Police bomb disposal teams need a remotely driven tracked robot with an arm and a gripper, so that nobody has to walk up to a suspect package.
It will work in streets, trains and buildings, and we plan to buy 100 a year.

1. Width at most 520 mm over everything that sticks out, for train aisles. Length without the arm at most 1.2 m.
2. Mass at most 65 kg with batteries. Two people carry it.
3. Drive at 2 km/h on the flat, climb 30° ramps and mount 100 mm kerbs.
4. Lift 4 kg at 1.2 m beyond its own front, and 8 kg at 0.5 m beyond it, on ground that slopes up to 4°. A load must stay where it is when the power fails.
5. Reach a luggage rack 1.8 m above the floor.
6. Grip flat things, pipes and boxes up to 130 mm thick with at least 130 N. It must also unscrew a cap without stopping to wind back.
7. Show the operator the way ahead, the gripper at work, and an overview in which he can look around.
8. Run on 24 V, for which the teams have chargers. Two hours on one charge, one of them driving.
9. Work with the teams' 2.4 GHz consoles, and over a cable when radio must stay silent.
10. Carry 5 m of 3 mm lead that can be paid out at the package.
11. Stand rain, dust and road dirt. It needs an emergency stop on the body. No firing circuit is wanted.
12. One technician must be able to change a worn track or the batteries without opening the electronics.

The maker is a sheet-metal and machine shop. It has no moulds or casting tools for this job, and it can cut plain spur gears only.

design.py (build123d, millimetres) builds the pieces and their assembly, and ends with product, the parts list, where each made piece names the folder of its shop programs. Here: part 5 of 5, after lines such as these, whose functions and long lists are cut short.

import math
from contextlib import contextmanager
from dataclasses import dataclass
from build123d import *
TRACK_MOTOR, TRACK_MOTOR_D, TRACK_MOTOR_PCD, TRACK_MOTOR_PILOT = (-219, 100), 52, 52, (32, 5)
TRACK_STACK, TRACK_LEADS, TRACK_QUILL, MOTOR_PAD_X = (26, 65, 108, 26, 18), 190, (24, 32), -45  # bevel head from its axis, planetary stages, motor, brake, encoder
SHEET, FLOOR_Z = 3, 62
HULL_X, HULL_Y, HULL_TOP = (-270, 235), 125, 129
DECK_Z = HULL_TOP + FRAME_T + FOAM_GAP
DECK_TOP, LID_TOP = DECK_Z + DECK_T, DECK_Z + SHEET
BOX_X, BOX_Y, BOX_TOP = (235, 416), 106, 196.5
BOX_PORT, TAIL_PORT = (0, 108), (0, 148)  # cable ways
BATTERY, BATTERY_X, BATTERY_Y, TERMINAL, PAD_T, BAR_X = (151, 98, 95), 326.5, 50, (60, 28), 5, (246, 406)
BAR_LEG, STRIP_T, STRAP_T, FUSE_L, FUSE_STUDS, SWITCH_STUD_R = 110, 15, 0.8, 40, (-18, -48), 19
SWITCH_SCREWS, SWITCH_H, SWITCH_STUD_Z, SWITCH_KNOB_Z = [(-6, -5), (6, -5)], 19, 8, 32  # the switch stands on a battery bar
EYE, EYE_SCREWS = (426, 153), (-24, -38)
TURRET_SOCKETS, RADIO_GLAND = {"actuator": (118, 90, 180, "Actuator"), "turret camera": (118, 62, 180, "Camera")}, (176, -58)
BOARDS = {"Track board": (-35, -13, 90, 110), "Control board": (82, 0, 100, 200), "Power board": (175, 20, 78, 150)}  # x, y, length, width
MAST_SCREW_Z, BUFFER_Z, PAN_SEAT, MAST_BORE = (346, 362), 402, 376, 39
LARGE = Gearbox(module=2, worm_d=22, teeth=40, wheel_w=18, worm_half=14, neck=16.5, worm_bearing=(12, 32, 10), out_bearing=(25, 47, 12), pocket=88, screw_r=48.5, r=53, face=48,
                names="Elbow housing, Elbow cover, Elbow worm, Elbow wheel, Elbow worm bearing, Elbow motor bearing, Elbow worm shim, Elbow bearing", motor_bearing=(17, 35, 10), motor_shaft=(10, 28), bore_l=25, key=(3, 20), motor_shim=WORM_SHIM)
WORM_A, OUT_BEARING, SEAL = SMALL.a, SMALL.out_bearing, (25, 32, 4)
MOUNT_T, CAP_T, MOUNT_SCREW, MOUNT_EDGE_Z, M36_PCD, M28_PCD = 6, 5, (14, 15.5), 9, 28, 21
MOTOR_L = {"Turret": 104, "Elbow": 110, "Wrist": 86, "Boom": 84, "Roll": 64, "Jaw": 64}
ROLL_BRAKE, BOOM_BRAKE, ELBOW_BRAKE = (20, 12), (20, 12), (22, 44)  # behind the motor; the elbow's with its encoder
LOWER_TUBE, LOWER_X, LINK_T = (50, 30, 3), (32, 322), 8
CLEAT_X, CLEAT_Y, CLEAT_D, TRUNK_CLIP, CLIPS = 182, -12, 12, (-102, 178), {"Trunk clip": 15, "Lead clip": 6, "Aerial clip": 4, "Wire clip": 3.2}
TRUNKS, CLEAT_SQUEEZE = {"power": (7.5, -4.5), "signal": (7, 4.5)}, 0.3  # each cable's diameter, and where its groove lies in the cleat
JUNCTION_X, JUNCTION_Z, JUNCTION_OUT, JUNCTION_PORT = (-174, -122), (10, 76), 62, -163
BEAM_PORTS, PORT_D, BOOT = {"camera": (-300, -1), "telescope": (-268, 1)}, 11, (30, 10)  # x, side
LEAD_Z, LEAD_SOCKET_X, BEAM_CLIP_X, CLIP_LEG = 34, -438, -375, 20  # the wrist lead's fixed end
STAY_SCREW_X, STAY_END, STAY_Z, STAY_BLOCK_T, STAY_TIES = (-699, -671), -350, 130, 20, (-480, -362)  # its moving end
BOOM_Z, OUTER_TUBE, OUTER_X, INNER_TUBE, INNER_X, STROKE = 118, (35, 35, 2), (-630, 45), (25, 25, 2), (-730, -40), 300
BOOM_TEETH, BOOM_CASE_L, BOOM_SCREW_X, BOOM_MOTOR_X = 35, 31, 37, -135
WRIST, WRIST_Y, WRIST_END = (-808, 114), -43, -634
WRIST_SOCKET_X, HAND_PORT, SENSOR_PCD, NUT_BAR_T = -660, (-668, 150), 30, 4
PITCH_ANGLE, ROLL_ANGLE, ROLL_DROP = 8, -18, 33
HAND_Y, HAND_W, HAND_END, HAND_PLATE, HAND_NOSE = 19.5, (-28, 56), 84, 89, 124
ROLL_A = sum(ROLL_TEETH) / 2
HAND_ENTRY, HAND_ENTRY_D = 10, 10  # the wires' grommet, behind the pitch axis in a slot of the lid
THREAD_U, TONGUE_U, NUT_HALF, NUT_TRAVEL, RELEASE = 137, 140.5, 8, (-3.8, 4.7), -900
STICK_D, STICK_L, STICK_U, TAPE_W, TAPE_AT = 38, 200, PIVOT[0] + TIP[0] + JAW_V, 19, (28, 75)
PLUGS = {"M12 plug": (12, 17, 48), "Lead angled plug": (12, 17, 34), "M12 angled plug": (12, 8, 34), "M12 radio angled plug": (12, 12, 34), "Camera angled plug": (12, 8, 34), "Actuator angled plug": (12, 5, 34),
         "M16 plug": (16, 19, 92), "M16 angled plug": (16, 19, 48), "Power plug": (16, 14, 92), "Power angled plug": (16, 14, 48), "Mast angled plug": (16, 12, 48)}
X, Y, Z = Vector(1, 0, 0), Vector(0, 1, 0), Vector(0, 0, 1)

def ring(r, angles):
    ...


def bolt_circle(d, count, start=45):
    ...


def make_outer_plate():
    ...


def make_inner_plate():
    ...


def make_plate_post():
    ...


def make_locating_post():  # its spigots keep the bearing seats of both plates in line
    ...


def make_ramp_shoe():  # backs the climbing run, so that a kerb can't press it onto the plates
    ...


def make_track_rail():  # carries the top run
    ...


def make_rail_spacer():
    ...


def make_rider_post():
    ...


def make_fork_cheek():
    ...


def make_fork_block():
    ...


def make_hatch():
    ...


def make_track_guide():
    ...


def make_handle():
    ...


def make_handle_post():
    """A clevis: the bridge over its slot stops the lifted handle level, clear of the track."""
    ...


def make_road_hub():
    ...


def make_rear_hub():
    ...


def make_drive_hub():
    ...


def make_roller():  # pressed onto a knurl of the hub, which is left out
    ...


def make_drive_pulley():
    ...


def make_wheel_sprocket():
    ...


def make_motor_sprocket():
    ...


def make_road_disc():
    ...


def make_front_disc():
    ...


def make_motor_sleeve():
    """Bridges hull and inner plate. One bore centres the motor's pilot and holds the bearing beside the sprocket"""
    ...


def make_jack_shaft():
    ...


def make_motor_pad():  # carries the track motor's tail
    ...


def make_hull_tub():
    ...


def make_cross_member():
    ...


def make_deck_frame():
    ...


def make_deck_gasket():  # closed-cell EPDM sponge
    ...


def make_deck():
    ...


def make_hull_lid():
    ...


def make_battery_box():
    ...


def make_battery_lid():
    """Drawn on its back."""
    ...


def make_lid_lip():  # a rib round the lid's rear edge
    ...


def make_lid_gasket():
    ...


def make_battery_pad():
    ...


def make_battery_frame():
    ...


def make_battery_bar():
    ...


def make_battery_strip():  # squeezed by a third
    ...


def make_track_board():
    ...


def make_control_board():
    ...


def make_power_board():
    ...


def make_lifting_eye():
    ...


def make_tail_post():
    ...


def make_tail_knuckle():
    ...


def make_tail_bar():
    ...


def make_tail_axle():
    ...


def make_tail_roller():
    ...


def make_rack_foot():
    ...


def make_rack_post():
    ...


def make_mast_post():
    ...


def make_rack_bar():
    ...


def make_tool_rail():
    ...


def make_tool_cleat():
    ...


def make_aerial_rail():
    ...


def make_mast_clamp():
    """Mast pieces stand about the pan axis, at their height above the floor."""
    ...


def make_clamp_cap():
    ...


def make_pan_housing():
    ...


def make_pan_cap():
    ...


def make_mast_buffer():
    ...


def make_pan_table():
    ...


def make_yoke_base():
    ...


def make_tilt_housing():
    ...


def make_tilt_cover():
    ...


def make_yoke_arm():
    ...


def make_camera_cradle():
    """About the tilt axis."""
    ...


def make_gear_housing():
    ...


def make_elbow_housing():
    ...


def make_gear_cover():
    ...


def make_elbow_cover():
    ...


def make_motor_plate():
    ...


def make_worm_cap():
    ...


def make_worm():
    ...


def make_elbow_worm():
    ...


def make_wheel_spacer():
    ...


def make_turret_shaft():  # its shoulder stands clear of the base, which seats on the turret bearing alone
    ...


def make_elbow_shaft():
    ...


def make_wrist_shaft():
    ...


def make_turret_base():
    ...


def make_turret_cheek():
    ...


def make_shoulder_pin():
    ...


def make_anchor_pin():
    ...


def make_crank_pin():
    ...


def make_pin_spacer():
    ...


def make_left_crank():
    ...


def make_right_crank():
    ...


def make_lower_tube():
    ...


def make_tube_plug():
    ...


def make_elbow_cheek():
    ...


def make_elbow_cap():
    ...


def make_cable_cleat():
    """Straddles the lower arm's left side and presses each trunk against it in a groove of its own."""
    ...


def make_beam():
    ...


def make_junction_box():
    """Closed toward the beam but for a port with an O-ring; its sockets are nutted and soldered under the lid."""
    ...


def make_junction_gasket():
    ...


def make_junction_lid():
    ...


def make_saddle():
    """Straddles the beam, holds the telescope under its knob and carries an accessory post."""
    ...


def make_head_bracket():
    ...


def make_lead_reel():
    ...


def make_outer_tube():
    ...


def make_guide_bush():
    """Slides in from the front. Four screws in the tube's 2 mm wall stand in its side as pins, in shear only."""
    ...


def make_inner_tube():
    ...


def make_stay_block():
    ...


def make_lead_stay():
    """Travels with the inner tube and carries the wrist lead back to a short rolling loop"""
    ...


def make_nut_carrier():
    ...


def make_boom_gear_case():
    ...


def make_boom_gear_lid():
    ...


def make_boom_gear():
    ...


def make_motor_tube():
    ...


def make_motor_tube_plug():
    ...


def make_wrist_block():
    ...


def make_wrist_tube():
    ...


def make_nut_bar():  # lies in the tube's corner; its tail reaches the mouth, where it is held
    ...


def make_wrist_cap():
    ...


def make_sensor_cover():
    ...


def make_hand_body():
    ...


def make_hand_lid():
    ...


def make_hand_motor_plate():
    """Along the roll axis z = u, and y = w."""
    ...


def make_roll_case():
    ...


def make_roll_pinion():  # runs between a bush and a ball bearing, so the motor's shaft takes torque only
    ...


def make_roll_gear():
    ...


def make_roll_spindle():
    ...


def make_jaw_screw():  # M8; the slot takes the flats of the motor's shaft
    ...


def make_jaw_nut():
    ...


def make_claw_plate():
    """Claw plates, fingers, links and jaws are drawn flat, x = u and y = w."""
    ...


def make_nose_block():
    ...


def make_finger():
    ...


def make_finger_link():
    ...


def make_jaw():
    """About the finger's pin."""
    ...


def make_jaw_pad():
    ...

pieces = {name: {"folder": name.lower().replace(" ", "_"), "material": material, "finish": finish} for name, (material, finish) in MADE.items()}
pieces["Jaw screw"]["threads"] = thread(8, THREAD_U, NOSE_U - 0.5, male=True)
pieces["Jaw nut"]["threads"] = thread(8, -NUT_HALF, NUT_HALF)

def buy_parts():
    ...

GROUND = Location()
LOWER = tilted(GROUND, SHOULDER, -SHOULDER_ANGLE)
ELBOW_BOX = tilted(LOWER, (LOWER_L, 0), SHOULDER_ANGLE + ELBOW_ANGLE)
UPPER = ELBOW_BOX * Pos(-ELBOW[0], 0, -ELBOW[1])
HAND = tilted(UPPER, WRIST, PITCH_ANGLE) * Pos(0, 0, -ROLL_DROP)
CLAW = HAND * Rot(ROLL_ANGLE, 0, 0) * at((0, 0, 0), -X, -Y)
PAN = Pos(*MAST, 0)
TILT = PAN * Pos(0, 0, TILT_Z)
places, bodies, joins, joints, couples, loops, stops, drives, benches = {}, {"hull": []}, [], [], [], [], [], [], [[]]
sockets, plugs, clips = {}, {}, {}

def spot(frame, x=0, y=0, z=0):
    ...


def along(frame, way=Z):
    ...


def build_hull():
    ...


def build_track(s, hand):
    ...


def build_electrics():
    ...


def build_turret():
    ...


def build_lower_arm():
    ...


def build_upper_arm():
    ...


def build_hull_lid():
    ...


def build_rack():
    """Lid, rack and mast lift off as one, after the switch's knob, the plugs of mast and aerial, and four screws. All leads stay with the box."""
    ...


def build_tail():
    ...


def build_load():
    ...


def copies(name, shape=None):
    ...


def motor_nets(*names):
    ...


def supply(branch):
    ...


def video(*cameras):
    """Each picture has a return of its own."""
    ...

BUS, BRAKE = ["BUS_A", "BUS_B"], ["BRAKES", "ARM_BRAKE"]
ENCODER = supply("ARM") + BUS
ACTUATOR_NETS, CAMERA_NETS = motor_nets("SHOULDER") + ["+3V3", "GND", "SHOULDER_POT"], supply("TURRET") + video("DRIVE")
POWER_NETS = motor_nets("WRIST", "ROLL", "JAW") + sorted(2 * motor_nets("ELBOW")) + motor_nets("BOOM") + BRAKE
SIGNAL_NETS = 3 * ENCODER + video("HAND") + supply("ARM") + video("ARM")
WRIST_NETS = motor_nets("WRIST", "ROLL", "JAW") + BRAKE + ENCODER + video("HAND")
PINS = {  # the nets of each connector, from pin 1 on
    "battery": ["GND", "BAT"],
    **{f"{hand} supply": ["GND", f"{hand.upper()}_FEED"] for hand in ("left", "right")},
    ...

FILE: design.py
# Rails:  BAT 24 V from two 12 V 14 Ah batteries, in AWG8 through the 50 A battery fuse and the main switch. With the switch off, the charger socket lies on the batteries, behind 5 A.
#         The stop button drops two relays, which stay off until the operator restarts. One, of 40 A, feeds LEFT_FEED and RIGHT_FEED (a 20 A blade fuse and AWG12 each: a track motor
#         takes 11.5 A at rated and 19.2 A at peak torque) and ARM (10 A: nine bridges; shoulder fused 4 A, elbow 5 A, the others limit themselves); the arm rests while the tracks take over 30 A.
#         The other feeds BRAKES (2 A) from the batteries: the spring brakes of both tracks, turret, elbow, telescope, wrist and roll.
#         +12V 3 A: relay coils, and four fused branches for radio, mast, turret and arm with their cameras, lamps and encoders.
# Loads:  track motors, brakes and counters: track board, harnesses Left supply, Right supply, Left track and Right track. Turret motor, brake and encoder: Turret.
#         Shoulder actuator and its potentiometer, drive camera: Lid, Trunk. Elbow and telescope motors with brakes and encoders: Lid, Trunk, Beam.
#         Arm camera: on through Beam camera, Camera tail and Arm camera. Wrist, roll and jaw motors: on through Wrist lead and Wrist. Wrist encoder and hand camera: on through Wrist sensors and Hand sensors.
#         Pan and tilt motors, zoom camera: Lid mast, Mast lead, Mast; the lamp hangs on the zoom camera. Stop button: Stop.
# Encoders share a slew-limited RS-485 bus; the track board has its own, each on a twisted pair.
AMPS = {"BAT": 36, "LEFT": 11.5, "RIGHT": 11.5, "ARM": 5, "CHARGE": 3, "SHOULDER": 3, "ELBOW": 1.5, "BOOM": 1.5, "TURRET": 1.3,  # a wire; ARM and ELBOW have two a pole
        "WRIST": 1.3, "JAW": 0.85, "ROLL": 0.7, "PAN": 0.3, "TILT": 0.3, "+12V": 0.6, "GND": 0.6, "BRAKES": 0.5, "ARM_BRAKE": 0.5}
COLOURS = "white brown green yellow grey pink blue violet orange".split()
harnesses = []


def amps(net):
    return AMPS.get(net[:-2] if net[-2:] in ("_A", "_B") else "+12V" if net.endswith("12V") else net, 0.02)


def colour(net, pin):
    return "black" if net == "GND" else "red" if net in ("BAT", "ARM", "BRAKES") or net.endswith(("12V", "FEED")) else COLOURS[pin % len(COLOURS)]


def wires(nets, a, b, first_a=1, first_b=1, size=None, load=None):
    """One wire a net between two ends, from the pins named on."""
    gauge = lambda net: size or ("AWG22 PTFE" if amps(net) > 0.6 else "AWG26 PTFE")
    return [[net, f"{a}.{first_a + k}", f"{b}.{first_b + k}", f"{gauge(net)} {colour(net, first_a + k)}", load or amps(net)] for k, net in enumerate(nets)]


def cable(kind, d, nets, a, b):
    return {"kind": f"{len(nets)}x{kind}", "d": d, "from": a, "to": b, "cores": [[net, str(k), str(k), colour(net, k), amps(net)] for k, net in enumerate(nets, 1)]}


def coax(camera, a, b, first_a, first_b):
    return {"kind": "micro coax", "d": 1.1, "from": a, "to": b, "cores": [[net, str(first_a + k), str(first_b + k), colour(net, k), 0.02] for k, net in enumerate(video(camera))]}


def on_board(name, ref, **words):
    return {"board": f"{name} board-1", "ref": ref, **words}


def end(on, frame, point, way, by="lead", row=None, **words):
    return {"on": on, "by": by, "at": spot(frame, *point), "out": along(frame, way), **({"row": along(frame, row)} if row else {}), **words}


def socket_back(name, last, first=1):
    """The solder cups or potted leads of a round socket."""
    copy, place = sockets[name]
    piece = pieces[copy.rsplit("-", 1)[0]]
    d = piece["threads"][0]["d"] - 4
    cups = bolt_circle(d, min(last, 12)) + bolt_circle(d / 2, 6)
    by = "lead" if "potted" in piece["bought"] else "solder"
    return end(copy, place, (0, 0, -6), -Z, by, pins={str(k + 1): spot(place, *cups[k], -6) for k in range(first - 1, last)})


def plugged(name, **words):
    copy, place = plugs[name]
    m, pins, _ = PLUGS[copy.rsplit("-", 1)[0]]
    return end(sockets[name][0], place, (0, 0, 0), Z, f"M{m} {pins}", drawn=copy, **words)


def via(frame, *points):
    return [spot(frame, *p) for p in points]


def harness(name, after, ends, runs, **words):
    harnesses.append({"name": name, **({"after": after} if after else {}), "ends": ends, "runs": runs, **words})


def wire_hull():
    way, port = lambda *points: via(GROUND, *points), (BOX_X[0], *BOX_PORT)
    lug = lambda copy, frame, point, out: end(copy, frame, point, out, "ring M5", Z)
    tab = lambda n, s, out: lug(f"Battery-{n}", places["Battery"][n - 1], (TERMINAL[0], s * TERMINAL[1], BATTERY[2] + 4), out)
    pole = lambda arm, out: lug("Main switch-1", places["Main switch"][0], SWITCH_STUD_R * arm + SWITCH_STUD_Z * Z, out)
    fuse = lambda k, out: lug("Battery fuse-1", places["Battery fuse"][0], (FUSE_STUDS[k], 0, 11), out)
    small = lambda y: end("Charge fuse-1", places["Charge fuse"][0], (-FUSE_L, y, 8), -X, "spade 6.3")
    heavy = lambda net, a, b, shade: [net, a, b, f"AWG8 silicone {shade}", AMPS["BAT"]]
    light = lambda net, a, b, shade: [net, a, b, f"AWG18 silicone {shade}", AMPS["CHARGE"]]
    harness("Battery link", "Battery fuse-1", {"a": tab(1, -1, -X), "b": tab(2, 1, -X)}, [["a", 75, *way((303, 0, 172)), "b"]], wires=[heavy("MID", "a.1", "b.1", "blue")])
    harness("Battery", "Battery fuse-1", {"board": on_board("Power", "J1"), "minus": tab(1, 1, -X), "switch": pole(-Y, -Y)},
            [["board", 150, *way((200, -15, 118), (port[0], -2, port[2]), (244, -3, 125)), "fork"], ["fork", 125, *way((255, -30, 187), (298, -58, 186)), "minus"], ["fork", 66, *way((246, -6, 184), (262, 2, 189)), "switch"]],
            holds={"fork": {"at": [244, -3, 160], "along": [0, 0, 1]}}, wires=[heavy("GND", "board.1", "minus.1", "black"), heavy("BAT", "board.2", "switch.1", "red")])
    harness("Battery plus", "Battery fuse-1", {"plus": tab(2, -1, -X), "fuse": fuse(0, Y)}, [["plus", 135, *way((326, 90, 180), (375, 86, 188)), "fuse"]], wires=[heavy("CELL", "plus.1", "fuse.1", "red")])
    harness("Switch lead", "Battery fuse-1", {"fuse": fuse(1, -Y), "switch": pole(X, X)}, [["fuse", 108, *way((340, 10, 190)), "switch"]], wires=[heavy("FUSED", "fuse.1", "switch.1", "red")])
    harness("Charge lead", "Battery fuse-1", {"fuse": small(5), "switch": end("Main switch-1", places["Main switch"][0], (0, 12, 10), Y, "spade 6.3")},
            [["fuse", 200, *way((320, -10, 192), (305, 75, 194), (285, 97, 190)), "switch"]], wires=[light("CHARGE_FUSED", "fuse.1", "switch.1", "red")])
    harness("Charger", "Battery standoff-4", {"socket": socket_back("charger", 2), "fuse": small(-5), "board": on_board("Power", "J5", fitted_in_place=True)},
            [{"via": ["socket", 140, *way((434, 0, 86), (420, 0, 118), (BOX_X[1], *TAIL_PORT), (407, 0, 165)), "top"], "cover": "twisted"}, ["top", 130, *way((345, -22, 186), (332, -48, 190)), "fuse"],
             ["top", 295, *way((330, 0, 170), (260, 8, 170), (244, 8, 150), (port[0], 5, port[2] - 1.5), (205, -10, 106)), "board"]],
            holds={"top": {"at": [385, 0, 171], "along": [-1, 0, 0]}}, wires=[light("CHARGE", "socket.1", "fuse.1", "red"), light("GND", "socket.2", "board.1", "black")])
    harness("Tether", "Battery standoff-4", {"socket": socket_back("tether", 5), "board": on_board("Control", "J8", fitted_in_place=True)},
            [{"via": ["socket", 480, *way((436, 4, 112), (427, 0, 128), (BOX_X[1], TAIL_PORT[0], TAIL_PORT[1] + 3), (406, 5, 165), (380, 6, 170), (260, 12, 170), (244, 12, 150), (port[0], 5, port[2] + 2), (140, 30, 112)), "board"], "cover": "twisted"}],
            wires=wires(PINS["tether"], "socket", "board"))
    for name, a, b, size, load, length, points in (("left supply", ("Power", "J2"), ("Track", "J1"), "AWG12 silicone", AMPS["LEFT"], 205, [(130, 25, 121), (30, -30, 121)]),
                                           ("right supply", ("Power", "J6"), ("Track", "J7"), "AWG12 silicone", AMPS["RIGHT"], 190, [(125, 44, 121), (32, 20, 121)]),
                                           ("arm supply", ("Power", "J3"), ("Control", "J1"), "AWG18 silicone", None, 80, [(135, 78, 108)]),
                                           ("link", ("Control", "J7"), ("Track", "J2"), None, None, 210, [(60, 40, 100), (20, -60, 100)])):
        harness(name.capitalize(), "Battery standoff-4", {"a": on_board(*a, keyed="pins and sockets"), "b": on_board(*b)}, [{"via": ["a", length, *way(*points), "b"], "cover": "ties" if size else "twisted"}], wires=wires(PINS[name], "a", "b", size=size, load=load))
    for n, hand, s, length in ((1, "left", -1, 100), (2, "right", 1, 125)):
        y, leads = BOARDS["Track board"][1] + 22 * s, Pos(TRACK_MOTOR[0] + TRACK_LEADS, s * (HULL_Y - SHEET - TRACK_MOTOR_D / 2), TRACK_MOTOR[1]) * Rot(105 * s, 0, 0)
        harness(f"{hand.capitalize()} track", "Battery standoff-4",
                {"motor": end(f"Track motor-{n}", leads, (0, 0, 25), Z, row=X),
                 "power": on_board("Track", f"J{2 * n + 1}", keyed="lead length"), "brake": on_board("Track", f"J{2 * n + 2}", keyed="lead length")},
                [["motor", length, *way((-32, y + 16 * s, 96), (-52, y, 122)), "power"], ["motor", length - 45, *way((-42, y + 20 * s, 95)), "brake"]],
                wires=wires(PINS[f"{hand} motor"], "power", "motor", size="AWG12 silicone") + wires(PINS[f"{hand} brake"], "brake", "motor", 1, 3))
    harness("Turret", "Battery standoff-4", {"board": on_board("Control", "J6"), "motor": end("Turret motor-1", places["Turret motor"][0], (0, 0, -MOTOR_L["Turret"]), -Z, "JST XH 8", X)},
            [["board", 135, *way((70, 85, 110), (45, 75, 112)), "motor"]], wires=wires(PINS["turret"], "board", "motor"))
    harness("Lid power", "Deck gasket-1", {"board": on_board("Control", "J2"), "socket": socket_back("power", 14), "actuator": socket_back("actuator", 5)},
            [["board", 135, *way((95, -85, 116), (112, -108, 100), (135, -104, 104)), "socket"], {"via": ["board", 250, *way((88, -20, 115), (92, 60, 112), (112, 100, 108)), "actuator"], "cover": "twisted"}],
            wires=wires(POWER_NETS[:12], "board", "socket") + wires(BRAKE, "board", "socket", 18, 13) + wires(ACTUATOR_NETS, "board", "actuator", 13))
    harness("Lid signal", "Deck gasket-1", {"board": on_board("Control", "J3"), "socket": socket_back("signal", 18), "camera": socket_back("turret camera", 4)},
            [["board", 135, *way((122, -30, 118), (148, -42, 100), (140, -62, 104)), "socket"], ["board", 185, *way((100, -5, 118), (100, 45, 104), (116, 62, 112)), "camera"]],
            wires=wires(SIGNAL_NETS[:12], "board", "socket") + wires(supply("ARM"), "board", "socket", 15, 15) + wires(supply("TURRET"), "board", "camera", 19),
            cables=[coax("HAND", "board", "socket", 13, 13), coax("ARM", "board", "socket", 17, 17), coax("DRIVE", "board", "camera", 21, 3)])
    harness("Lid mast", "Deck gasket-1", {"board": on_board("Control", "J4"), "socket": socket_back("mast", 10)}, [["board", 175, *way((135, -12, 112), (165, -65, 92), (188, -88, 100)), "socket"]],
            wires=wires(PINS["mast"][:8], "board", "socket"), cables=[coax("MAST", "board", "socket", 9, 9)])
    harness("Stop", "Deck gasket-1", {"board": on_board("Power", "J4"), "button": end("Stop button-1", places["Stop button"][0], (0, 0, -34), -Z, "spade 2.8", X, pitch=7)},
            [["board", 115, *way((185, 55, 112), (172, 75, 95), (190, 82, 84)), "button"]], wires=wires(PINS["stop"], "board", "button", size="AWG22 PTFE"))
    harness("Radio", "@hull lid", {"radio": plugged("radio", fitted_in_place=True), "strip": {"by": "strip", "at": [*RADIO_GLAND, DECK_Z - 14], "along": [0, 0, -1]}, "board": on_board("Control", "J5")},
            [["radio", 73, "gland", 29, "strip", 140, *way((160, -30, 100), (130, 20, 104)), "board"]], holds={"gland": {"by": "Cable gland-1", "at": [*RADIO_GLAND, LID_TOP + 12], "along": [0, 0, -1]}},
            cables=[cable("0.14 screened cable", 5, PINS["radio"], "radio", "strip")], wires=wires(PINS["radio"], "strip", "board"))


def wire_trunk():
    cleats = {f"{name} cleat": {"by": "Cable cleat-1", "at": spot(LOWER, CLEAT_X, -(LOWER_TUBE[0] + d) / 2, level), "along": along(LOWER, X)} for name, (d, level) in TRUNKS.items()}
    ends = {name: plugged(name) for name in ("power", "signal", "actuator", "turret camera", "arm power", "arm signal", "drive camera")}
    ends["ram"] = end("Actuator case-1", places["Actuator case"][0], (-58, -10, 28), -X)
    harness("Trunk", None, ends, [
        ["power", 440, *via(GROUND, (42, -55, 155), (45, 40, 150), (-5, 75, 152), (-35, 25, 160), (-43, -34, 165), (-64, -52, 182)), "turret"],
        ["signal", 460, *via(GROUND, (55, -30, 158), (57, 48, 150), (-5, 88, 154), (-48, 30, 160), (-54, -34, 160), (-70, -52, 180)), "turret"],
        ["actuator", 450, *via(GROUND, (45, 70, 166), (50, -50, 172), (10, -115, 165), (-35, -100, 172), (-64, -56, 182)), "turret"],
        ["turret camera", 440, *via(GROUND, (58, 40, 168), (60, -55, 174), (12, -124, 165), (-40, -108, 172), (-68, -60, 182)), "turret"],
        ["turret", 54, *via(GROUND, (-126, -56, 186)), "drive camera"],
        ["turret", 235, *via(GROUND, (-135, -38, 205), (-140, -24, 238), (-90, -12, 258)), "ram"],
        {"via": ["turret", 300, *via(GROUND, (-146, -50, 215), (-156, -50, 255), (-190, -50, 300), (-150, -44, 335), (-115, -36, 320)), "pair"], "cover": "ties"},
        ["pair", 31, "power cleat", 480, *via(LOWER, (280, -44, -25), (370, -50, -52)), *via(UPPER, (62, -50, 10)), "arm power"],
        ["pair", 31, "signal cleat", 420, *via(LOWER, (280, -44, -15), (365, -56, -42)), *via(UPPER, (42, -54, -8)), "arm signal"]],
        holds={"turret": clips["turret"], "pair": {"at": spot(LOWER, CLEAT_X - 30, -(LOWER_TUBE[0] + CLEAT_D) / 2 - 1), "along": along(LOWER, X)}, **cleats},
        cables=[cable("0.34 robot cable", TRUNKS["power"][0], POWER_NETS, "power", "arm power"), cable("0.14 screened twisted-pair robot cable", TRUNKS["signal"][0], SIGNAL_NETS, "signal", "arm signal"),
                cable("0.5 robot cable", 5.5, ACTUATOR_NETS, "actuator", "ram"), cable("0.14 screened twisted-pair robot cable", 4, CAMERA_NETS, "turret camera", "drive camera")])

def wire_beam():
    way, z = lambda *points: via(UPPER, *points), WORM_A
    out = lambda name: [(BEAM_PORTS[name][0] + dx, BEAM_PORTS[name][1] * y, z) for dx, y in ((4, 8), (0, 21), (0, 33))]
    tie = lambda x: {"tie": "Lead stay-1", "at": spot(UPPER, x, INNER_TUBE[0] / 2 + STAY_BLOCK_T + 7.2, STAY_Z), "along": along(UPPER, X)}
    boom = motor_nets("BOOM") + ENCODER + BRAKE
    harness("Boom motor", "Motor tube-1", {"motor": end("Boom motor-1", places["Boom motor"][0], (0, 0, -MOTOR_L["Boom"] - BOOM_BRAKE[1]), -Z, row=X, pitch=2), "socket": socket_back("boom", 8)},
            [["motor", 135, *way((-74, BOOM_TEETH + 10, BOOM_Z), (-89, BOOM_TEETH, BOOM_Z + 10), (-104, BOOM_TEETH - 10, BOOM_Z)), "socket"]], wires=wires(boom, "socket", "motor"))
    harness("Beam", "Lead socket-1",
            {"power": socket_back("arm power", 14), "signal": socket_back("arm signal", 14), "wrist": socket_back("beam", 14),
             "elbow": end("Elbow motor-1", ELBOW_BOX, (-LARGE.face - MOUNT_T - MOTOR_L["Elbow"] - ELBOW_BRAKE[1], 0, LARGE.a), -X, row=Z), "boom": end(*sockets["boom"], (0, 0, 12), Z, "M12 8", fitted_in_place=True)},
            [["power", 138, *way((-152, -38, 52), (JUNCTION_PORT - 1, -21, z + 3), (-185, -15, z + 3)), "a"],
             ["signal", 138, *way((-152, -38, 37), (JUNCTION_PORT - 1, -21, z - 3), (-185, -15, z - 3)), "a"], ["elbow", 36, "a"],
             {"via": ["a", 170, *way(*out("telescope")[:2], (-266, 32, 58), (-235, 32, 105)), "boom"], "cover": "sleeve"},
             {"via": ["a", 222, *way((-300, 4, z - 6), (-420, -4, LEAD_Z)), "wrist"], "cover": "twisted"}],
            holds={"a": {"at": spot(UPPER, -240, 0, z), "along": along(UPPER, -X)}},
            wires=wires(WRIST_NETS[:6], "power", "wrist") + wires(POWER_NETS[6:10], "power", "elbow", 7) + wires(motor_nets("BOOM"), "power", "boom", 11)
            + wires(BRAKE, "power", "wrist", 13, 7) + wires(BRAKE, "power", "boom", 13, 7) + wires(BRAKE, "boom", "elbow", 7, 5)  # a solder cup takes two wires
            + wires(ENCODER, "signal", "wrist", 1, 9) + wires(ENCODER, "signal", "elbow", 5, 7) + wires(ENCODER, "signal", "boom", 9, 3),
            cables=[coax("HAND", "signal", "wrist", 13, 13)])
    # The camera socket's tail ends in a plug that passes the saddle's thread and the boot. It is mated at the beam's port and pushed in, and the boot pressed home after it.
    pair = lambda out, other: {"by": "PicoBlade 4", "on": "Beam-1", "at": spot(UPPER, BEAM_PORTS["camera"][0] + 30, -10, z + 6), "out": along(UPPER, out), "row": along(UPPER), "mates": f"{other}.pair"}
    harness("Beam camera", "Lead socket-1", {"signal": socket_back("arm signal", 18, 15), "pair": pair(X, "Camera tail")},
            [["signal", 210, *way((-150, -44, 31), (JUNCTION_PORT - 2, -34, z - 2), (JUNCTION_PORT - 4, -21, z), (-185, -15, z + 13), (-212, -13, z - 14), (-238, -12, z + 14)), "pair"]],
            wires=wires(supply("ARM"), "signal", "pair", 15), cables=[coax("ARM", "signal", "pair", 17, 3)])
    harness("Camera tail", sockets["arm camera"][0], {"pair": pair(-X, "Beam camera"), "camera": socket_back("arm camera", 4)},
            [{"via": ["pair", 100, *way(*out("camera")[1:], (-318, -46, 52)), "camera"], "cover": "sleeve"}],
            wires=wires(supply("ARM"), "pair", "camera"), cables=[coax("ARM", "pair", "camera", 3, 3)])
    harness("Wrist lead", None, {"beam": plugged("beam"), "wrist": plugged("wrist")},
            [["beam", 29, "clip", 465, *way((-240, 58, 30), (-180, 62, 80), (-240, 52, 134)), "rear", 119, "front", 145, "wrist"]],
            holds={"clip": clips["beam"], "front": tie(STAY_TIES[0]), "rear": tie(STAY_TIES[1])}, cables=[cable("0.14 screened twisted-pair robot cable, grey", 6, WRIST_NETS, "beam", "wrist")])
    harness("Arm camera", None, {"plug": plugged("arm camera"), "camera": end("Arm camera-1", places["Arm camera"][0], (62, 4, 54), X)},
            [["camera", 455, *way((-420, -80, 25), (-350, -84, 5), (-285, -84, 45), (-310, -80, 105), (-385, -76, 125), (-400, -52, 112)), "plug"]],
            cables=[cable("0.14 screened twisted-pair cable", 4, supply("ARM") + video("ARM"), "plug", "camera")])


def wire_wrist():
    z, (port_x, port_z) = WRIST[1] + WORM_A, HAND_PORT
    rear = lambda name: end(f"{name} motor-1", places[f"{name} motor"][0], (0, 0, -MOTOR_L[name]), -Z, "lead" if name == "Wrist" else "solder", X, pitch=2)
    roll = end("Roll motor-1", HAND, (MOTOR_L["Roll"] + ROLL_BRAKE[1] - HAND_END, 0, ROLL_A - 5), X, "solder", Y, pitch=2)
    harness("Wrist", sockets["sensors"][0], {"in": socket_back("wrist", 12), "wrist": rear("Wrist"), "roll": roll, "jaw": rear("Jaw")},
            [["in", 95, *via(UPPER, (-652, -45, 174), (-655, -54, 148)), "wrist"],
             {"via": ["in", 90, *via(UPPER, (-652, -54, 160), (port_x + 2, -52, port_z + 2), (port_x, -32, port_z)), "port", 245, *via(UPPER, (-690, 60, 145), (-740, 85, 132), (-785, 60, 118)), *via(HAND, (HAND_ENTRY, HAND_Y, ROLL_DROP)), "hand"], "cover": "braid"},
             ["hand", 30, *via(HAND, (6, 2, 27)), "roll"], ["hand", 55, *via(HAND, (4, 0, 10)), "jaw"]],
            holds={"port": {"by": "Wire gland-1", "at": spot(UPPER, port_x, -3, port_z), "along": [0, 1, 0]}, "hand": {"at": spot(HAND, HAND_ENTRY, 11, ROLL_DROP), "along": [0, -1, 0]}},
            wires=wires(WRIST_NETS[:2], "in", "wrist") + wires(WRIST_NETS[2:4], "in", "roll", 3) + wires(WRIST_NETS[4:6], "in", "jaw", 5) + wires(BRAKE, "in", "wrist", 7, 3)
            + wires(BRAKE + ENCODER, "in", "roll", 7, 3) + wires(ENCODER, "roll", "jaw", 5, 3))
    harness("Wrist sensors", sockets["sensors"][0], {"in": socket_back("wrist", 14, 9), "sensors": socket_back("sensors", 6)},
            [["in", 95, *via(UPPER, (-655, -29, 172), (-666, -36, 170), (-660, -42, 156)), "sensors"]], wires=wires(ENCODER, "in", "sensors", 9), cables=[coax("HAND", "in", "sensors", 13, 5)])
    harness("Hand sensors", None, {"plug": plugged("sensors"), "sensor": end("Angle sensor-1", places["Angle sensor"][0], (0, 0, 9), Z, row=X), "camera": end("Hand camera-1", places["Hand camera"][0], (15, -10, 32), Z, row=X)},
            [{"via": run, "cover": "sleeve"} for run in (["plug", 165, *via(UPPER, (-700, -85, 88)), "clip"], ["clip", 70, *via(UPPER, (-815, -92, 96)), "sensor"],
                                                         ["clip", 250, *via(UPPER, (-845, -90, 85), (-860, -125, 130), (-890, -100, 135)), "camera"])],
            holds={"clip": clips["wrist"]}, wires=wires(ENCODER, "plug", "sensor") + wires(supply("ARM"), "plug", "camera"), cables=[coax("HAND", "plug", "camera", 5, 3)])


def wire_mast():
    way, nets = lambda *points: via(PAN, *points), PINS["mast"]
    eye = lambda n, s: {"tie": f"Lifting eye-{n}", "at": [EYE[0] + 12, s * (BOX_Y + 7), EYE[1]], "along": [0, 0, -1]}
    coil = [(x, y, 317 + 4 * k) for k, (x, y) in enumerate(ring(16, range(225, 720, 45)))]  # round the pan's axis, takes up its twist
    harness("Mast", plugs["zoom camera"][0], {"foot": socket_back("mast foot", 10), "pan": end("Pan motor-1", PAN, (-9, 0, PAN_SEAT), -Z, row=Y),
                                         "tilt": end("Tilt motor-1", places["Tilt motor"][0], (-67.5, 0, -12.5), -X, "solder", Y), "camera": plugged("zoom camera", fitted_in_place=True)},
            [["foot", 85, *way((10, 6, 300), (-4, 14, 306)), "wall"], ["wall", 75, *way((-8, -7, 330)), "pan"], {"via": ["wall", 275, *way(*coil, (0, 0, PAN_SEAT)), "clip"], "cover": "shrink"},
             ["clip", 90, *way((0, -10, 482), (0, -30, 470)), "tilt"], {"via": ["clip", 170, *way((16, 0, 482), (60, 5, 464), (66, 5, 490)), "camera"], "cover": "braid"}],
            holds={"clip": clips["yoke"], "wall": {"at": spot(PAN, -16, 0, 313), "along": [0, -1, 0.25]}}, wires=wires(nets[:2], "foot", "pan") + wires(nets[2:4], "foot", "tilt", 3) + wires(nets[4:8], "foot", "camera", 5),
            cables=[coax("MAST", "foot", "camera", 9, 5)])
    harness("Lamp", None, {"lamp": end("Mast lamp-1", places["Mast lamp"][0], (31, 0, 19), X), "camera": end("Zoom camera-1", places["Zoom camera"][0], (44, 0, 11), X, "M5 3")},
            [["lamp", 87, *via(TILT, (45, 0, 50), (60, 0, 30)), "camera"]], cables=[cable("0.14 cable", 3, ["LAMP", "GND"], "lamp", "camera")])
    harness("Mast lead", None, {"foot": plugged("mast foot"), "lid": plugged("mast")},
            [["foot", 205, *via(GROUND, (370, -150, 245), (425, -122, 200)), "eye", 135, *via(GROUND, (405, -118, 116)), "box", 140, *via(GROUND, (270, -132, 152)), "lid"]],
            holds={"eye": eye(1, -1), "box": clips["box"]}, cables=[cable("0.14 screened twisted-pair cable", 5.5, nets, "lid", "foot")])
    harness("Aerial", None, {"aerial": end("Aerial-1", places["Aerial"][0], (0, 0, -16), -Z, "SMA"), "radio": end("Radio-1", places["Radio"][0], (20, 48, 13), Y, "SMA")},
            [["aerial", 260, *via(GROUND, (385, 85, 320), (435, 108, 230)), "eye", 135, *via(GROUND, (405, 118, 116)), "box", 335, *via(GROUND, (295, 124, 150), (284, 127, 195), (245, 118, 255), (175, 112, 222)), "radio"]],
            holds={"eye": eye(2, 1), "box": clips["aerial"]}, cables=[{"kind": "coax", "d": 4, "from": "aerial", "to": "radio", "amps": 0.1}])


if __name__ == "__main__":
    buy_parts()
    build_hull()
    build_track(-1, "left")
    build_track(1, "right")
    build_tail()
    build_electrics()
    build_hull_lid()
    build_turret()
    build_lower_arm()
    build_upper_arm()
    build_rack()
    build_load()
    wire_hull()
    wire_trunk()
    wire_beam()
    wire_wrist()
    wire_mast()
    assembly = Compound(children=[
        *copies("Hull tub", make_hull_tub()),  # Hull tub
        *copies("Deck frame", make_deck_frame()),  # Deck frame
        *copies("Battery box", make_battery_box()),  # Battery box
        *copies("Battery pad", make_battery_pad()),  # Battery pad
        *copies("Battery frame", make_battery_frame()),  # Battery frame
        *copies("Lifting eye", make_lifting_eye()),  # Lifting eye
        *copies("Tail post", make_tail_post()),  # Tail post
        *copies("Cross member", make_cross_member()),  # Cross member
        *copies("Motor pad", make_motor_pad()),  # Motor pad
        *copies("Motor sleeve", make_motor_sleeve()),  # Motor sleeve
        *copies("Jack shaft", make_jack_shaft()),  # Jack shaft
        *copies("Inner plate", make_inner_plate()),  # Inner plate
        *copies("Plate post", make_plate_post()),  # Plate post
        *copies("Locating post", make_locating_post()),  # Locating post
        *copies("Ramp shoe", make_ramp_shoe()),  # Ramp shoe
        *copies("Rail spacer", make_rail_spacer()),  # Rail spacer
        *copies("Track rail", make_track_rail()),  # Track rail
        *copies("Drive hub", make_drive_hub()),  # Drive hub
        *copies("Wheel sprocket", make_wheel_sprocket()),  # Wheel sprocket
        *copies("Drive pulley", make_drive_pulley()),  # Drive pulley
        *copies("Road hub", make_road_hub()),  # Road hub
        *copies("Roller", make_roller()),  # Roller
        *copies("Rear hub", make_rear_hub()),  # Rear hub
        *copies("Fork cheek", make_fork_cheek()),  # Fork cheek
        *copies("Fork block", make_fork_block()),  # Fork block
        *copies("Front disc", make_front_disc()),  # Front disc
        *copies("Road disc", make_road_disc()),  # Road disc
        *copies("Motor sprocket", make_motor_sprocket()),  # Motor sprocket
        *copies("Rider post", make_rider_post()),  # Rider post
        *copies("Outer plate", make_outer_plate()),  # Outer plate
        *copies("Hatch", make_hatch()),  # Hatch
        *copies("Handle post", make_handle_post()),  # Handle post
        *copies("Handle", make_handle()),  # Handle
        *copies("Track guide", make_track_guide()),  # Track guide
        *copies("Tail axle", make_tail_axle()),  # Tail axle
        *copies("Tail bar", make_tail_bar()),  # Tail bar
        *copies("Tail knuckle", make_tail_knuckle()),  # Tail knuckle
        *copies("Tail roller", make_tail_roller()),  # Tail roller
        *copies("Track board", make_track_board()),  # Track board
        *copies("Control board", make_control_board()),  # Control board
        *copies("Power board", make_power_board()),  # Power board
        *copies("Battery bar", make_battery_bar()),  # Battery bar
        *copies("Battery strip", make_battery_strip()),  # Battery strip
        *copies("Deck gasket", make_deck_gasket()),  # Deck gasket
        *copies("Hull lid", make_hull_lid()),  # Hull lid
        *copies("Gear housing", make_gear_housing()),  # Gear housing
        *copies("Turret shaft", make_turret_shaft()),  # Turret shaft
        *copies("Wheel spacer", make_wheel_spacer()),  # Wheel spacer
        *copies("Gear cover", make_gear_cover()),  # Gear cover
        *copies("Worm", make_worm()),  # Worm
        *copies("Motor plate", make_motor_plate()),  # Motor plate
        *copies("Worm cap", make_worm_cap()),  # Worm cap
        *copies("Deck", make_deck()),  # Deck
        *copies("Turret base", make_turret_base()),  # Turret base
        *copies("Turret cheek", make_turret_cheek()),  # Turret cheek
        *copies("Lower tube", make_lower_tube()),  # Lower tube
        *copies("Tube plug", make_tube_plug()),  # Tube plug
        *copies("Left crank", make_left_crank()),  # Left crank
        *copies("Right crank", make_right_crank()),  # Right crank
        *copies("Cable cleat", make_cable_cleat()),  # Cable cleat
        *copies("Pin spacer", make_pin_spacer()),  # Pin spacer
        *copies("Crank pin", make_crank_pin()),  # Crank pin
        *copies("Shoulder pin", make_shoulder_pin()),  # Shoulder pin
        *copies("Anchor pin", make_anchor_pin()),  # Anchor pin
        *copies("Elbow housing", make_elbow_housing()),  # Elbow housing
        *copies("Elbow shaft", make_elbow_shaft()),  # Elbow shaft
        *copies("Elbow cover", make_elbow_cover()),  # Elbow cover
        *copies("Elbow worm", make_elbow_worm()),  # Elbow worm
        *copies("Beam", make_beam()),  # Beam
        *copies("Junction box", make_junction_box()),  # Junction box
        *copies("Junction gasket", make_junction_gasket()),  # Junction gasket
        *copies("Junction lid", make_junction_lid()),  # Junction lid
        *copies("Head bracket", make_head_bracket()),  # Head bracket
        *copies("Lead reel", make_lead_reel()),  # Lead reel
        *copies("Outer tube", make_outer_tube()),  # Outer tube
        *copies("Saddle", make_saddle()),  # Saddle
        *copies("Boom gear case", make_boom_gear_case()),  # Boom gear case
        *copies("Boom gear", make_boom_gear()),  # Boom gear
        *copies("Motor tube", make_motor_tube()),  # Motor tube
        *copies("Motor tube plug", make_motor_tube_plug()),  # Motor tube plug
        *copies("Boom gear lid", make_boom_gear_lid()),  # Boom gear lid
        *copies("Nut carrier", make_nut_carrier()),  # Nut carrier
        *copies("Inner tube", make_inner_tube()),  # Inner tube
        *copies("Guide bush", make_guide_bush()),  # Guide bush
        *copies("Wrist shaft", make_wrist_shaft()),  # Wrist shaft
        *copies("Wrist tube", make_wrist_tube()),  # Wrist tube
        *copies("Wrist block", make_wrist_block()),  # Wrist block
        *copies("Nut bar", make_nut_bar()),  # Nut bar
        *copies("Sensor cover", make_sensor_cover()),  # Sensor cover
        *copies("Wrist cap", make_wrist_cap()),  # Wrist cap
        *copies("Hand body", make_hand_body()),  # Hand body
        *copies("Roll case", make_roll_case()),  # Roll case
        *copies("Roll spindle", make_roll_spindle()),  # Roll spindle
        *copies("Roll gear", make_roll_gear()),  # Roll gear
        *copies("Jaw screw", make_jaw_screw()),  # Jaw screw
        *copies("Hand motor plate", make_hand_motor_plate()),  # Hand motor plate
        *copies("Roll pinion", make_roll_pinion()),  # Roll pinion
        *copies("Jaw nut", make_jaw_nut()),  # Jaw nut
        *copies("Claw plate", make_claw_plate()),  # Claw plate
        *copies("Nose block", make_nose_block()),  # Nose block
        *copies("Jaw", make_jaw()),  # Jaw
        *copies("Jaw pad", make_jaw_pad()),  # Jaw pad
        *copies("Finger", make_finger()),  # Finger
        *copies("Finger link", make_finger_link()),  # Finger link
        *copies("Hand lid", make_hand_lid()),  # Hand lid
        *copies("Stay block", make_stay_block()),  # Stay block
        *copies("Lead stay", make_lead_stay()),  # Lead stay
        *copies("Elbow cheek", make_elbow_cheek()),  # Elbow cheek
        *copies("Elbow cap", make_elbow_cap()),  # Elbow cap
        *copies("Battery lid", make_battery_lid()),  # Battery lid
        *copies("Lid lip", make_lid_lip()),  # Lid lip
        *copies("Lid gasket", make_lid_gasket()),  # Lid gasket
        *copies("Rack foot", make_rack_foot()),  # Rack foot
        *copies("Mast post", make_mast_post()),  # Mast post
        *copies("Mast clamp", make_mast_clamp()),  # Mast clamp
        *copies("Clamp cap", make_clamp_cap()),  # Clamp cap
        *copies("Pan housing", make_pan_housing()),  # Pan housing
        *copies("Mast buffer", make_mast_buffer()),  # Mast buffer
        *copies("Pan table", make_pan_table()),  # Pan table
        *copies("Yoke base", make_yoke_base()),  # Yoke base
        *copies("Tilt housing", make_tilt_housing()),  # Tilt housing
        *copies("Camera cradle", make_camera_cradle()),  # Camera cradle
        *copies("Yoke arm", make_yoke_arm()),  # Yoke arm
        *copies("Pan cap", make_pan_cap()),  # Pan cap
        *copies("Tilt cover", make_tilt_cover()),  # Tilt cover
        *copies("Rack post", make_rack_post()),  # Rack post
        *copies("Rack bar", make_rack_bar()),  # Rack bar
        *copies("Tool rail", make_tool_rail()),  # Tool rail
        *copies("Aerial rail", make_aerial_rail()),  # Aerial rail
        *copies("Tool cleat", make_tool_cleat()),  # Tool cleat
        *copies("Actuator angled plug"),  # Actuator angled plug
        *copies("Actuator case"),  # Actuator case
        *copies("Actuator ram"),  # Actuator ram
        *copies("Actuator socket"),  # Actuator socket
        *copies("Aerial"),  # Aerial
        *copies("Aerial clip"),  # Aerial clip
        *copies("Angle sensor"),  # Angle sensor
        *copies("Arm camera"),  # Arm camera
        *copies("Back washer"),  # Back washer
        *copies("Battery"),  # Battery
        *copies("Battery fuse"),  # Battery fuse
        *copies("Battery standoff"),  # Battery standoff
        *copies("Battery strap"),  # Battery strap
        *copies("Beam boot"),  # Beam boot
        *copies("Beam grommet"),  # Beam grommet
        *copies("Board standoff"),  # Board standoff
        *copies("Boom motor"),  # Boom motor
        *copies("Boom motor shaft"),  # Boom motor shaft
        *copies("Boom socket"),  # Boom socket
        *copies("Box weld"),  # Box weld
        *copies("Breather"),  # Breather
        *copies("Bundle tape"),  # Bundle tape
        *copies("Button screw M3x10"),  # Button screw M3x10
        *copies("Button screw M3x6"),  # Button screw M3x6
        *copies("Button screw M3x8"),  # Button screw M3x8
        *copies("Button screw M4x10"),  # Button screw M4x10
        *copies("Button screw M4x12"),  # Button screw M4x12
        *copies("Button screw M4x14"),  # Button screw M4x14
        *copies("Button screw M4x16"),  # Button screw M4x16
        *copies("Button screw M4x4"),  # Button screw M4x4
        *copies("Button screw M4x6"),  # Button screw M4x6
        *copies("Button screw M4x8"),  # Button screw M4x8
        *copies("Button screw M5x10"),  # Button screw M5x10
        *copies("Button screw M5x12"),  # Button screw M5x12
        *copies("Button screw M5x14"),  # Button screw M5x14
        *copies("Button screw M5x25"),  # Button screw M5x25
        *copies("Button screw M5x8"),  # Button screw M5x8
        *copies("Button screw M6x10"),  # Button screw M6x10
        *copies("Button screw M6x12"),  # Button screw M6x12
        *copies("Button screw M6x16"),  # Button screw M6x16
        *copies("Button screw M6x20"),  # Button screw M6x20
        *copies("Button screw M8x10"),  # Button screw M8x10
        *copies("Button screw M8x12"),  # Button screw M8x12
        *copies("Button screw M8x25"),  # Button screw M8x25
        *copies("Button screw M8x8"),  # Button screw M8x8
        *copies("Cable gland"),  # Cable gland
        *copies("Camera angled plug"),  # Camera angled plug
        *copies("Camera socket"),  # Camera socket
        *copies("Cap screw M3x10"),  # Cap screw M3x10
        *copies("Cap screw M3x12"),  # Cap screw M3x12
        *copies("Cap screw M3x35"),  # Cap screw M3x35
        *copies("Cap screw M4x14"),  # Cap screw M4x14
        *copies("Cap screw M4x16"),  # Cap screw M4x16
        *copies("Cap screw M4x20"),  # Cap screw M4x20
        *copies("Cap screw M4x35"),  # Cap screw M4x35
        *copies("Cap screw M4x40"),  # Cap screw M4x40
        *copies("Cap screw M4x50"),  # Cap screw M4x50
        *copies("Cap screw M5x14"),  # Cap screw M5x14
        *copies("Cap screw M5x16"),  # Cap screw M5x16
        *copies("Cap screw M5x25"),  # Cap screw M5x25
        *copies("Cap screw M6x16"),  # Cap screw M6x16
        *copies("Cap screw M6x20"),  # Cap screw M6x20
        *copies("Chain"),  # Chain
        *copies("Charge fuse"),  # Charge fuse
        *copies("Charger socket"),  # Charger socket
        *copies("Circlip"),  # Circlip
        *copies("Clinch nut"),  # Clinch nut
        *copies("Clip standoff"),  # Clip standoff
        *copies("Deck spacer"),  # Deck spacer
        *copies("Disc spring"),  # Disc spring
        *copies("Dowel 4x18"),  # Dowel 4x18
        *copies("Dowel 5x10"),  # Dowel 5x10
        *copies("Dowel 5x18"),  # Dowel 5x18
        *copies("Dowel 5x26"),  # Dowel 5x26
        *copies("Dowel 6x16"),  # Dowel 6x16
        *copies("Dowel 8x28"),  # Dowel 8x28
        *copies("Drive camera"),  # Drive camera
        *copies("Elbow bearing inner ring"),  # Elbow bearing inner ring
        *copies("Elbow bearing outer ring"),  # Elbow bearing outer ring
        *copies("Elbow motor"),  # Elbow motor
        *copies("Elbow motor bearing inner ring"),  # Elbow motor bearing inner ring
        *copies("Elbow motor bearing outer ring"),  # Elbow motor bearing outer ring
        *copies("Elbow motor shaft"),  # Elbow motor shaft
        *copies("Elbow motor shim"),  # Elbow motor shim
        *copies("Elbow wheel"),  # Elbow wheel
        *copies("Elbow worm bearing inner ring"),  # Elbow worm bearing inner ring
        *copies("Elbow worm bearing outer ring"),  # Elbow worm bearing outer ring
        *copies("Elbow worm shim"),  # Elbow worm shim
        *copies("Friction washer"),  # Friction washer
        *copies("Hand camera"),  # Hand camera
        *copies("Hand grommet"),  # Hand grommet
        *copies("Hex bolt M8x20"),  # Hex bolt M8x20
        *copies("Hex bolt M8x35"),  # Hex bolt M8x35
        *copies("Hex bolt M8x45"),  # Hex bolt M8x45
        *copies("Hex bolt M8x90"),  # Hex bolt M8x90
        *copies("Hull grommet"),  # Hull grommet
        *copies("Insert M4"),  # Insert M4
        *copies("Jack bearing inner ring"),  # Jack bearing inner ring
        *copies("Jack bearing outer ring"),  # Jack bearing outer ring
        *copies("Jaw motor"),  # Jaw motor
        *copies("Jaw motor shaft"),  # Jaw motor shaft
        *copies("Joint bearing inner ring"),  # Joint bearing inner ring
        *copies("Joint bearing outer ring"),  # Joint bearing outer ring
        *copies("Key 4x8"),  # Key 4x8
        *copies("Key 5x16"),  # Key 5x16
        *copies("Key 6x32"),  # Key 6x32
        *copies("Lead angled plug"),  # Lead angled plug
        *copies("Lead clip"),  # Lead clip
        *copies("Lead nut"),  # Lead nut
        *copies("Lead screw"),  # Lead screw
        *copies("Lead socket"),  # Lead socket
        *copies("Lid weld"),  # Lid weld
        *copies("Lock nut M3"),  # Lock nut M3
        *copies("Lock nut M6"),  # Lock nut M6
        *copies("Lock nut M8"),  # Lock nut M8
        *copies("M12 angled plug"),  # M12 angled plug
        *copies("M12 plug"),  # M12 plug
        *copies("M12 radio angled plug"),  # M12 radio angled plug
        *copies("M12 socket"),  # M12 socket
        *copies("M16 angled plug"),  # M16 angled plug
        *copies("M16 plug"),  # M16 plug
        *copies("M16 socket"),  # M16 socket
        *copies("Main switch"),  # Main switch
        *copies("Main switch knob"),  # Main switch knob
        *copies("Mast angled plug"),  # Mast angled plug
        *copies("Mast gland"),  # Mast gland
        *copies("Mast lamp"),  # Mast lamp
        *copies("Mast socket"),  # Mast socket
        *copies("Nut M8"),  # Nut M8
        *copies("Pan motor"),  # Pan motor
        *copies("Pan motor flange"),  # Pan motor flange
        *copies("Panel nut M12"),  # Panel nut M12
        *copies("Panel nut M16"),  # Panel nut M16
        *copies("Panel nut M20"),  # Panel nut M20
        *copies("Pin washer"),  # Pin washer
        *copies("Pinion bearing inner ring"),  # Pinion bearing inner ring
        *copies("Pinion bearing outer ring"),  # Pinion bearing outer ring
        *copies("Pinion bush"),  # Pinion bush
        *copies("Port ring"),  # Port ring
        *copies("Power angled plug"),  # Power angled plug
        *copies("Power plug"),  # Power plug
        *copies("Power socket"),  # Power socket
        *copies("Radio"),  # Radio
        *copies("Radio standoff"),  # Radio standoff
        *copies("Rider inner ring"),  # Rider inner ring
        *copies("Rider sprocket"),  # Rider sprocket
        *copies("Rider washer"),  # Rider washer
        *copies("Rivet nut M4"),  # Rivet nut M4
        *copies("Rivet nut M5"),  # Rivet nut M5
        *copies("Roll motor"),  # Roll motor
        *copies("Roll motor shaft"),  # Roll motor shaft
        *copies("Screw bearing inner ring"),  # Screw bearing inner ring
        *copies("Screw bearing outer ring"),  # Screw bearing outer ring
        *copies("Screw bush"),  # Screw bush
        *copies("Sensor magnet"),  # Sensor magnet
        *copies("Set screw M3x8"),  # Set screw M3x8
        *copies("Set screw M4x5"),  # Set screw M4x5
        *copies("Set screw M4x6"),  # Set screw M4x6
        *copies("Shaft seal"),  # Shaft seal
        *copies("Shoulder bush"),  # Shoulder bush
        *copies("Shoulder screw 6x10"),  # Shoulder screw 6x10
        *copies("Shoulder screw 6x8"),  # Shoulder screw 6x8
        *copies("Socket nut M12"),  # Socket nut M12
        *copies("Stop button"),  # Stop button
        *copies("Sunk screw M3x10"),  # Sunk screw M3x10
        *copies("Sunk screw M3x12"),  # Sunk screw M3x12
        *copies("Sunk screw M3x8"),  # Sunk screw M3x8
        *copies("Sunk screw M4x10"),  # Sunk screw M4x10
        *copies("Sunk screw M4x12"),  # Sunk screw M4x12
        *copies("Sunk screw M4x14"),  # Sunk screw M4x14
        *copies("Sunk screw M4x8"),  # Sunk screw M4x8
        *copies("Sunk screw M5x16"),  # Sunk screw M5x16
        *copies("Sunk screw M5x20"),  # Sunk screw M5x20
        *copies("Sunk screw M8x25"),  # Sunk screw M8x25
        *copies("Switch grommet"),  # Switch grommet
        *copies("Tail pin"),  # Tail pin
        *copies("Tail pin ring"),  # Tail pin ring
        *copies("Tail socket"),  # Tail socket
        *copies("Thrust bearing race"),  # Thrust bearing race
        *copies("Thrust bearing seat"),  # Thrust bearing seat
        *copies("Thumb screw"),  # Thumb screw
        *copies("Tie rod"),  # Tie rod
        *copies("Tilt motor"),  # Tilt motor
        *copies("Tilt motor shaft"),  # Tilt motor shaft
        *copies("Track"),  # Track
        *copies("Track motor"),  # Track motor
        *copies("Track motor shaft"),  # Track motor shaft
        *copies("Training bundle"),  # Training bundle
        *copies("Trunk clip"),  # Trunk clip
        *copies("Tub weld"),  # Tub weld
        *copies("Turret bearing inner ring"),  # Turret bearing inner ring
        *copies("Turret bearing outer ring"),  # Turret bearing outer ring
        *copies("Turret motor"),  # Turret motor
        *copies("Turret motor shaft"),  # Turret motor shaft
        *copies("Washer M6"),  # Washer M6
        *copies("Washer M8"),  # Washer M8
        *copies("Wave washer"),  # Wave washer
        *copies("Wheel bearing inner ring"),  # Wheel bearing inner ring
        *copies("Wheel bearing outer ring"),  # Wheel bearing outer ring
        *copies("Wide washer"),  # Wide washer
        *copies("Wing knob"),  # Wing knob
        *copies("Wire clip"),  # Wire clip
        *copies("Wire gland"),  # Wire gland
        *copies("Worm bearing inner ring"),  # Worm bearing inner ring
        *copies("Worm bearing outer ring"),  # Worm bearing outer ring
        *copies("Worm shim"),  # Worm shim
        *copies("Worm wheel"),  # Worm wheel
        *copies("Wrist knob"),  # Wrist knob
        *copies("Wrist motor"),  # Wrist motor
        *copies("Wrist motor shaft"),  # Wrist motor shaft
        *copies("Zoom camera"),  # Zoom camera
    ])
    product = {
        "name": "Tracked bomb disposal robot",
        "yearly": 100,
        "pieces": pieces,
        "bodies": bodies,
        "joins": joins,
        # The reach limit weighs nothing and never takes the claw for empty: it rests on the joints' position sensors and the tilt sensor, with 5 degrees of slope in reserve.
        # Slewed up to 30 / 45 / 60 / 90 degrees, the claw stays within 1000 / 980 / 750 / 620 mm of the turret's axis, which holds for 8 kg;
        # for up to 4 kg only a load sensor on the arm may release 1700 / 1550 / 1100 / 880 mm, and on level ground all 1765 mm ahead. The arm stops if the standing hull tilts by 1 degree
        "joints": joints,  # within these ranges the controller keeps the arm off rack, mast and floor
        "loops": loops,
        "couples": couples,
        "stops": stops,
        "drives": drives,
        "tools": [{"on": "Roll spindle-1", "at": spot(CLAW, z=STICK_U), "payload_kg": 4}],
        "order": benches[0],
        "harnesses": harnesses,
        "rolls": {"along": [-1, 0, 0], "wheels": []},
        "show": [
            {"move": {"roll": 400, "left track": 400, "right track": 400, "pan": 50, "tilt": 20}, "seconds": 1.5},
            {"move": {"turret": 30, "shoulder": 70, "elbow": 50, "claw roll": ROLL_ANGLE, "wrist": 30, "pan": 25, "tilt": -15}, "seconds": 2},
            {"move": {"telescope": 200, "elbow": 29.5, "wrist": -PITCH_ANGLE}, "seconds": 1.5},
            {"move": {"jaw screw": RELEASE}, "seconds": 0.7},
            {"move": {"telescope": 0, "load": 200}, "seconds": 1},
        ],
        "spec": {"grams": 54000, "volts": 24,
                 "loads": [{"on": f"Tail roller-{n}", "newtons": 150, "way": [0, 0, 1]} for n in (1, 2)]},  # half the robot's weight on the pinned tail
    }
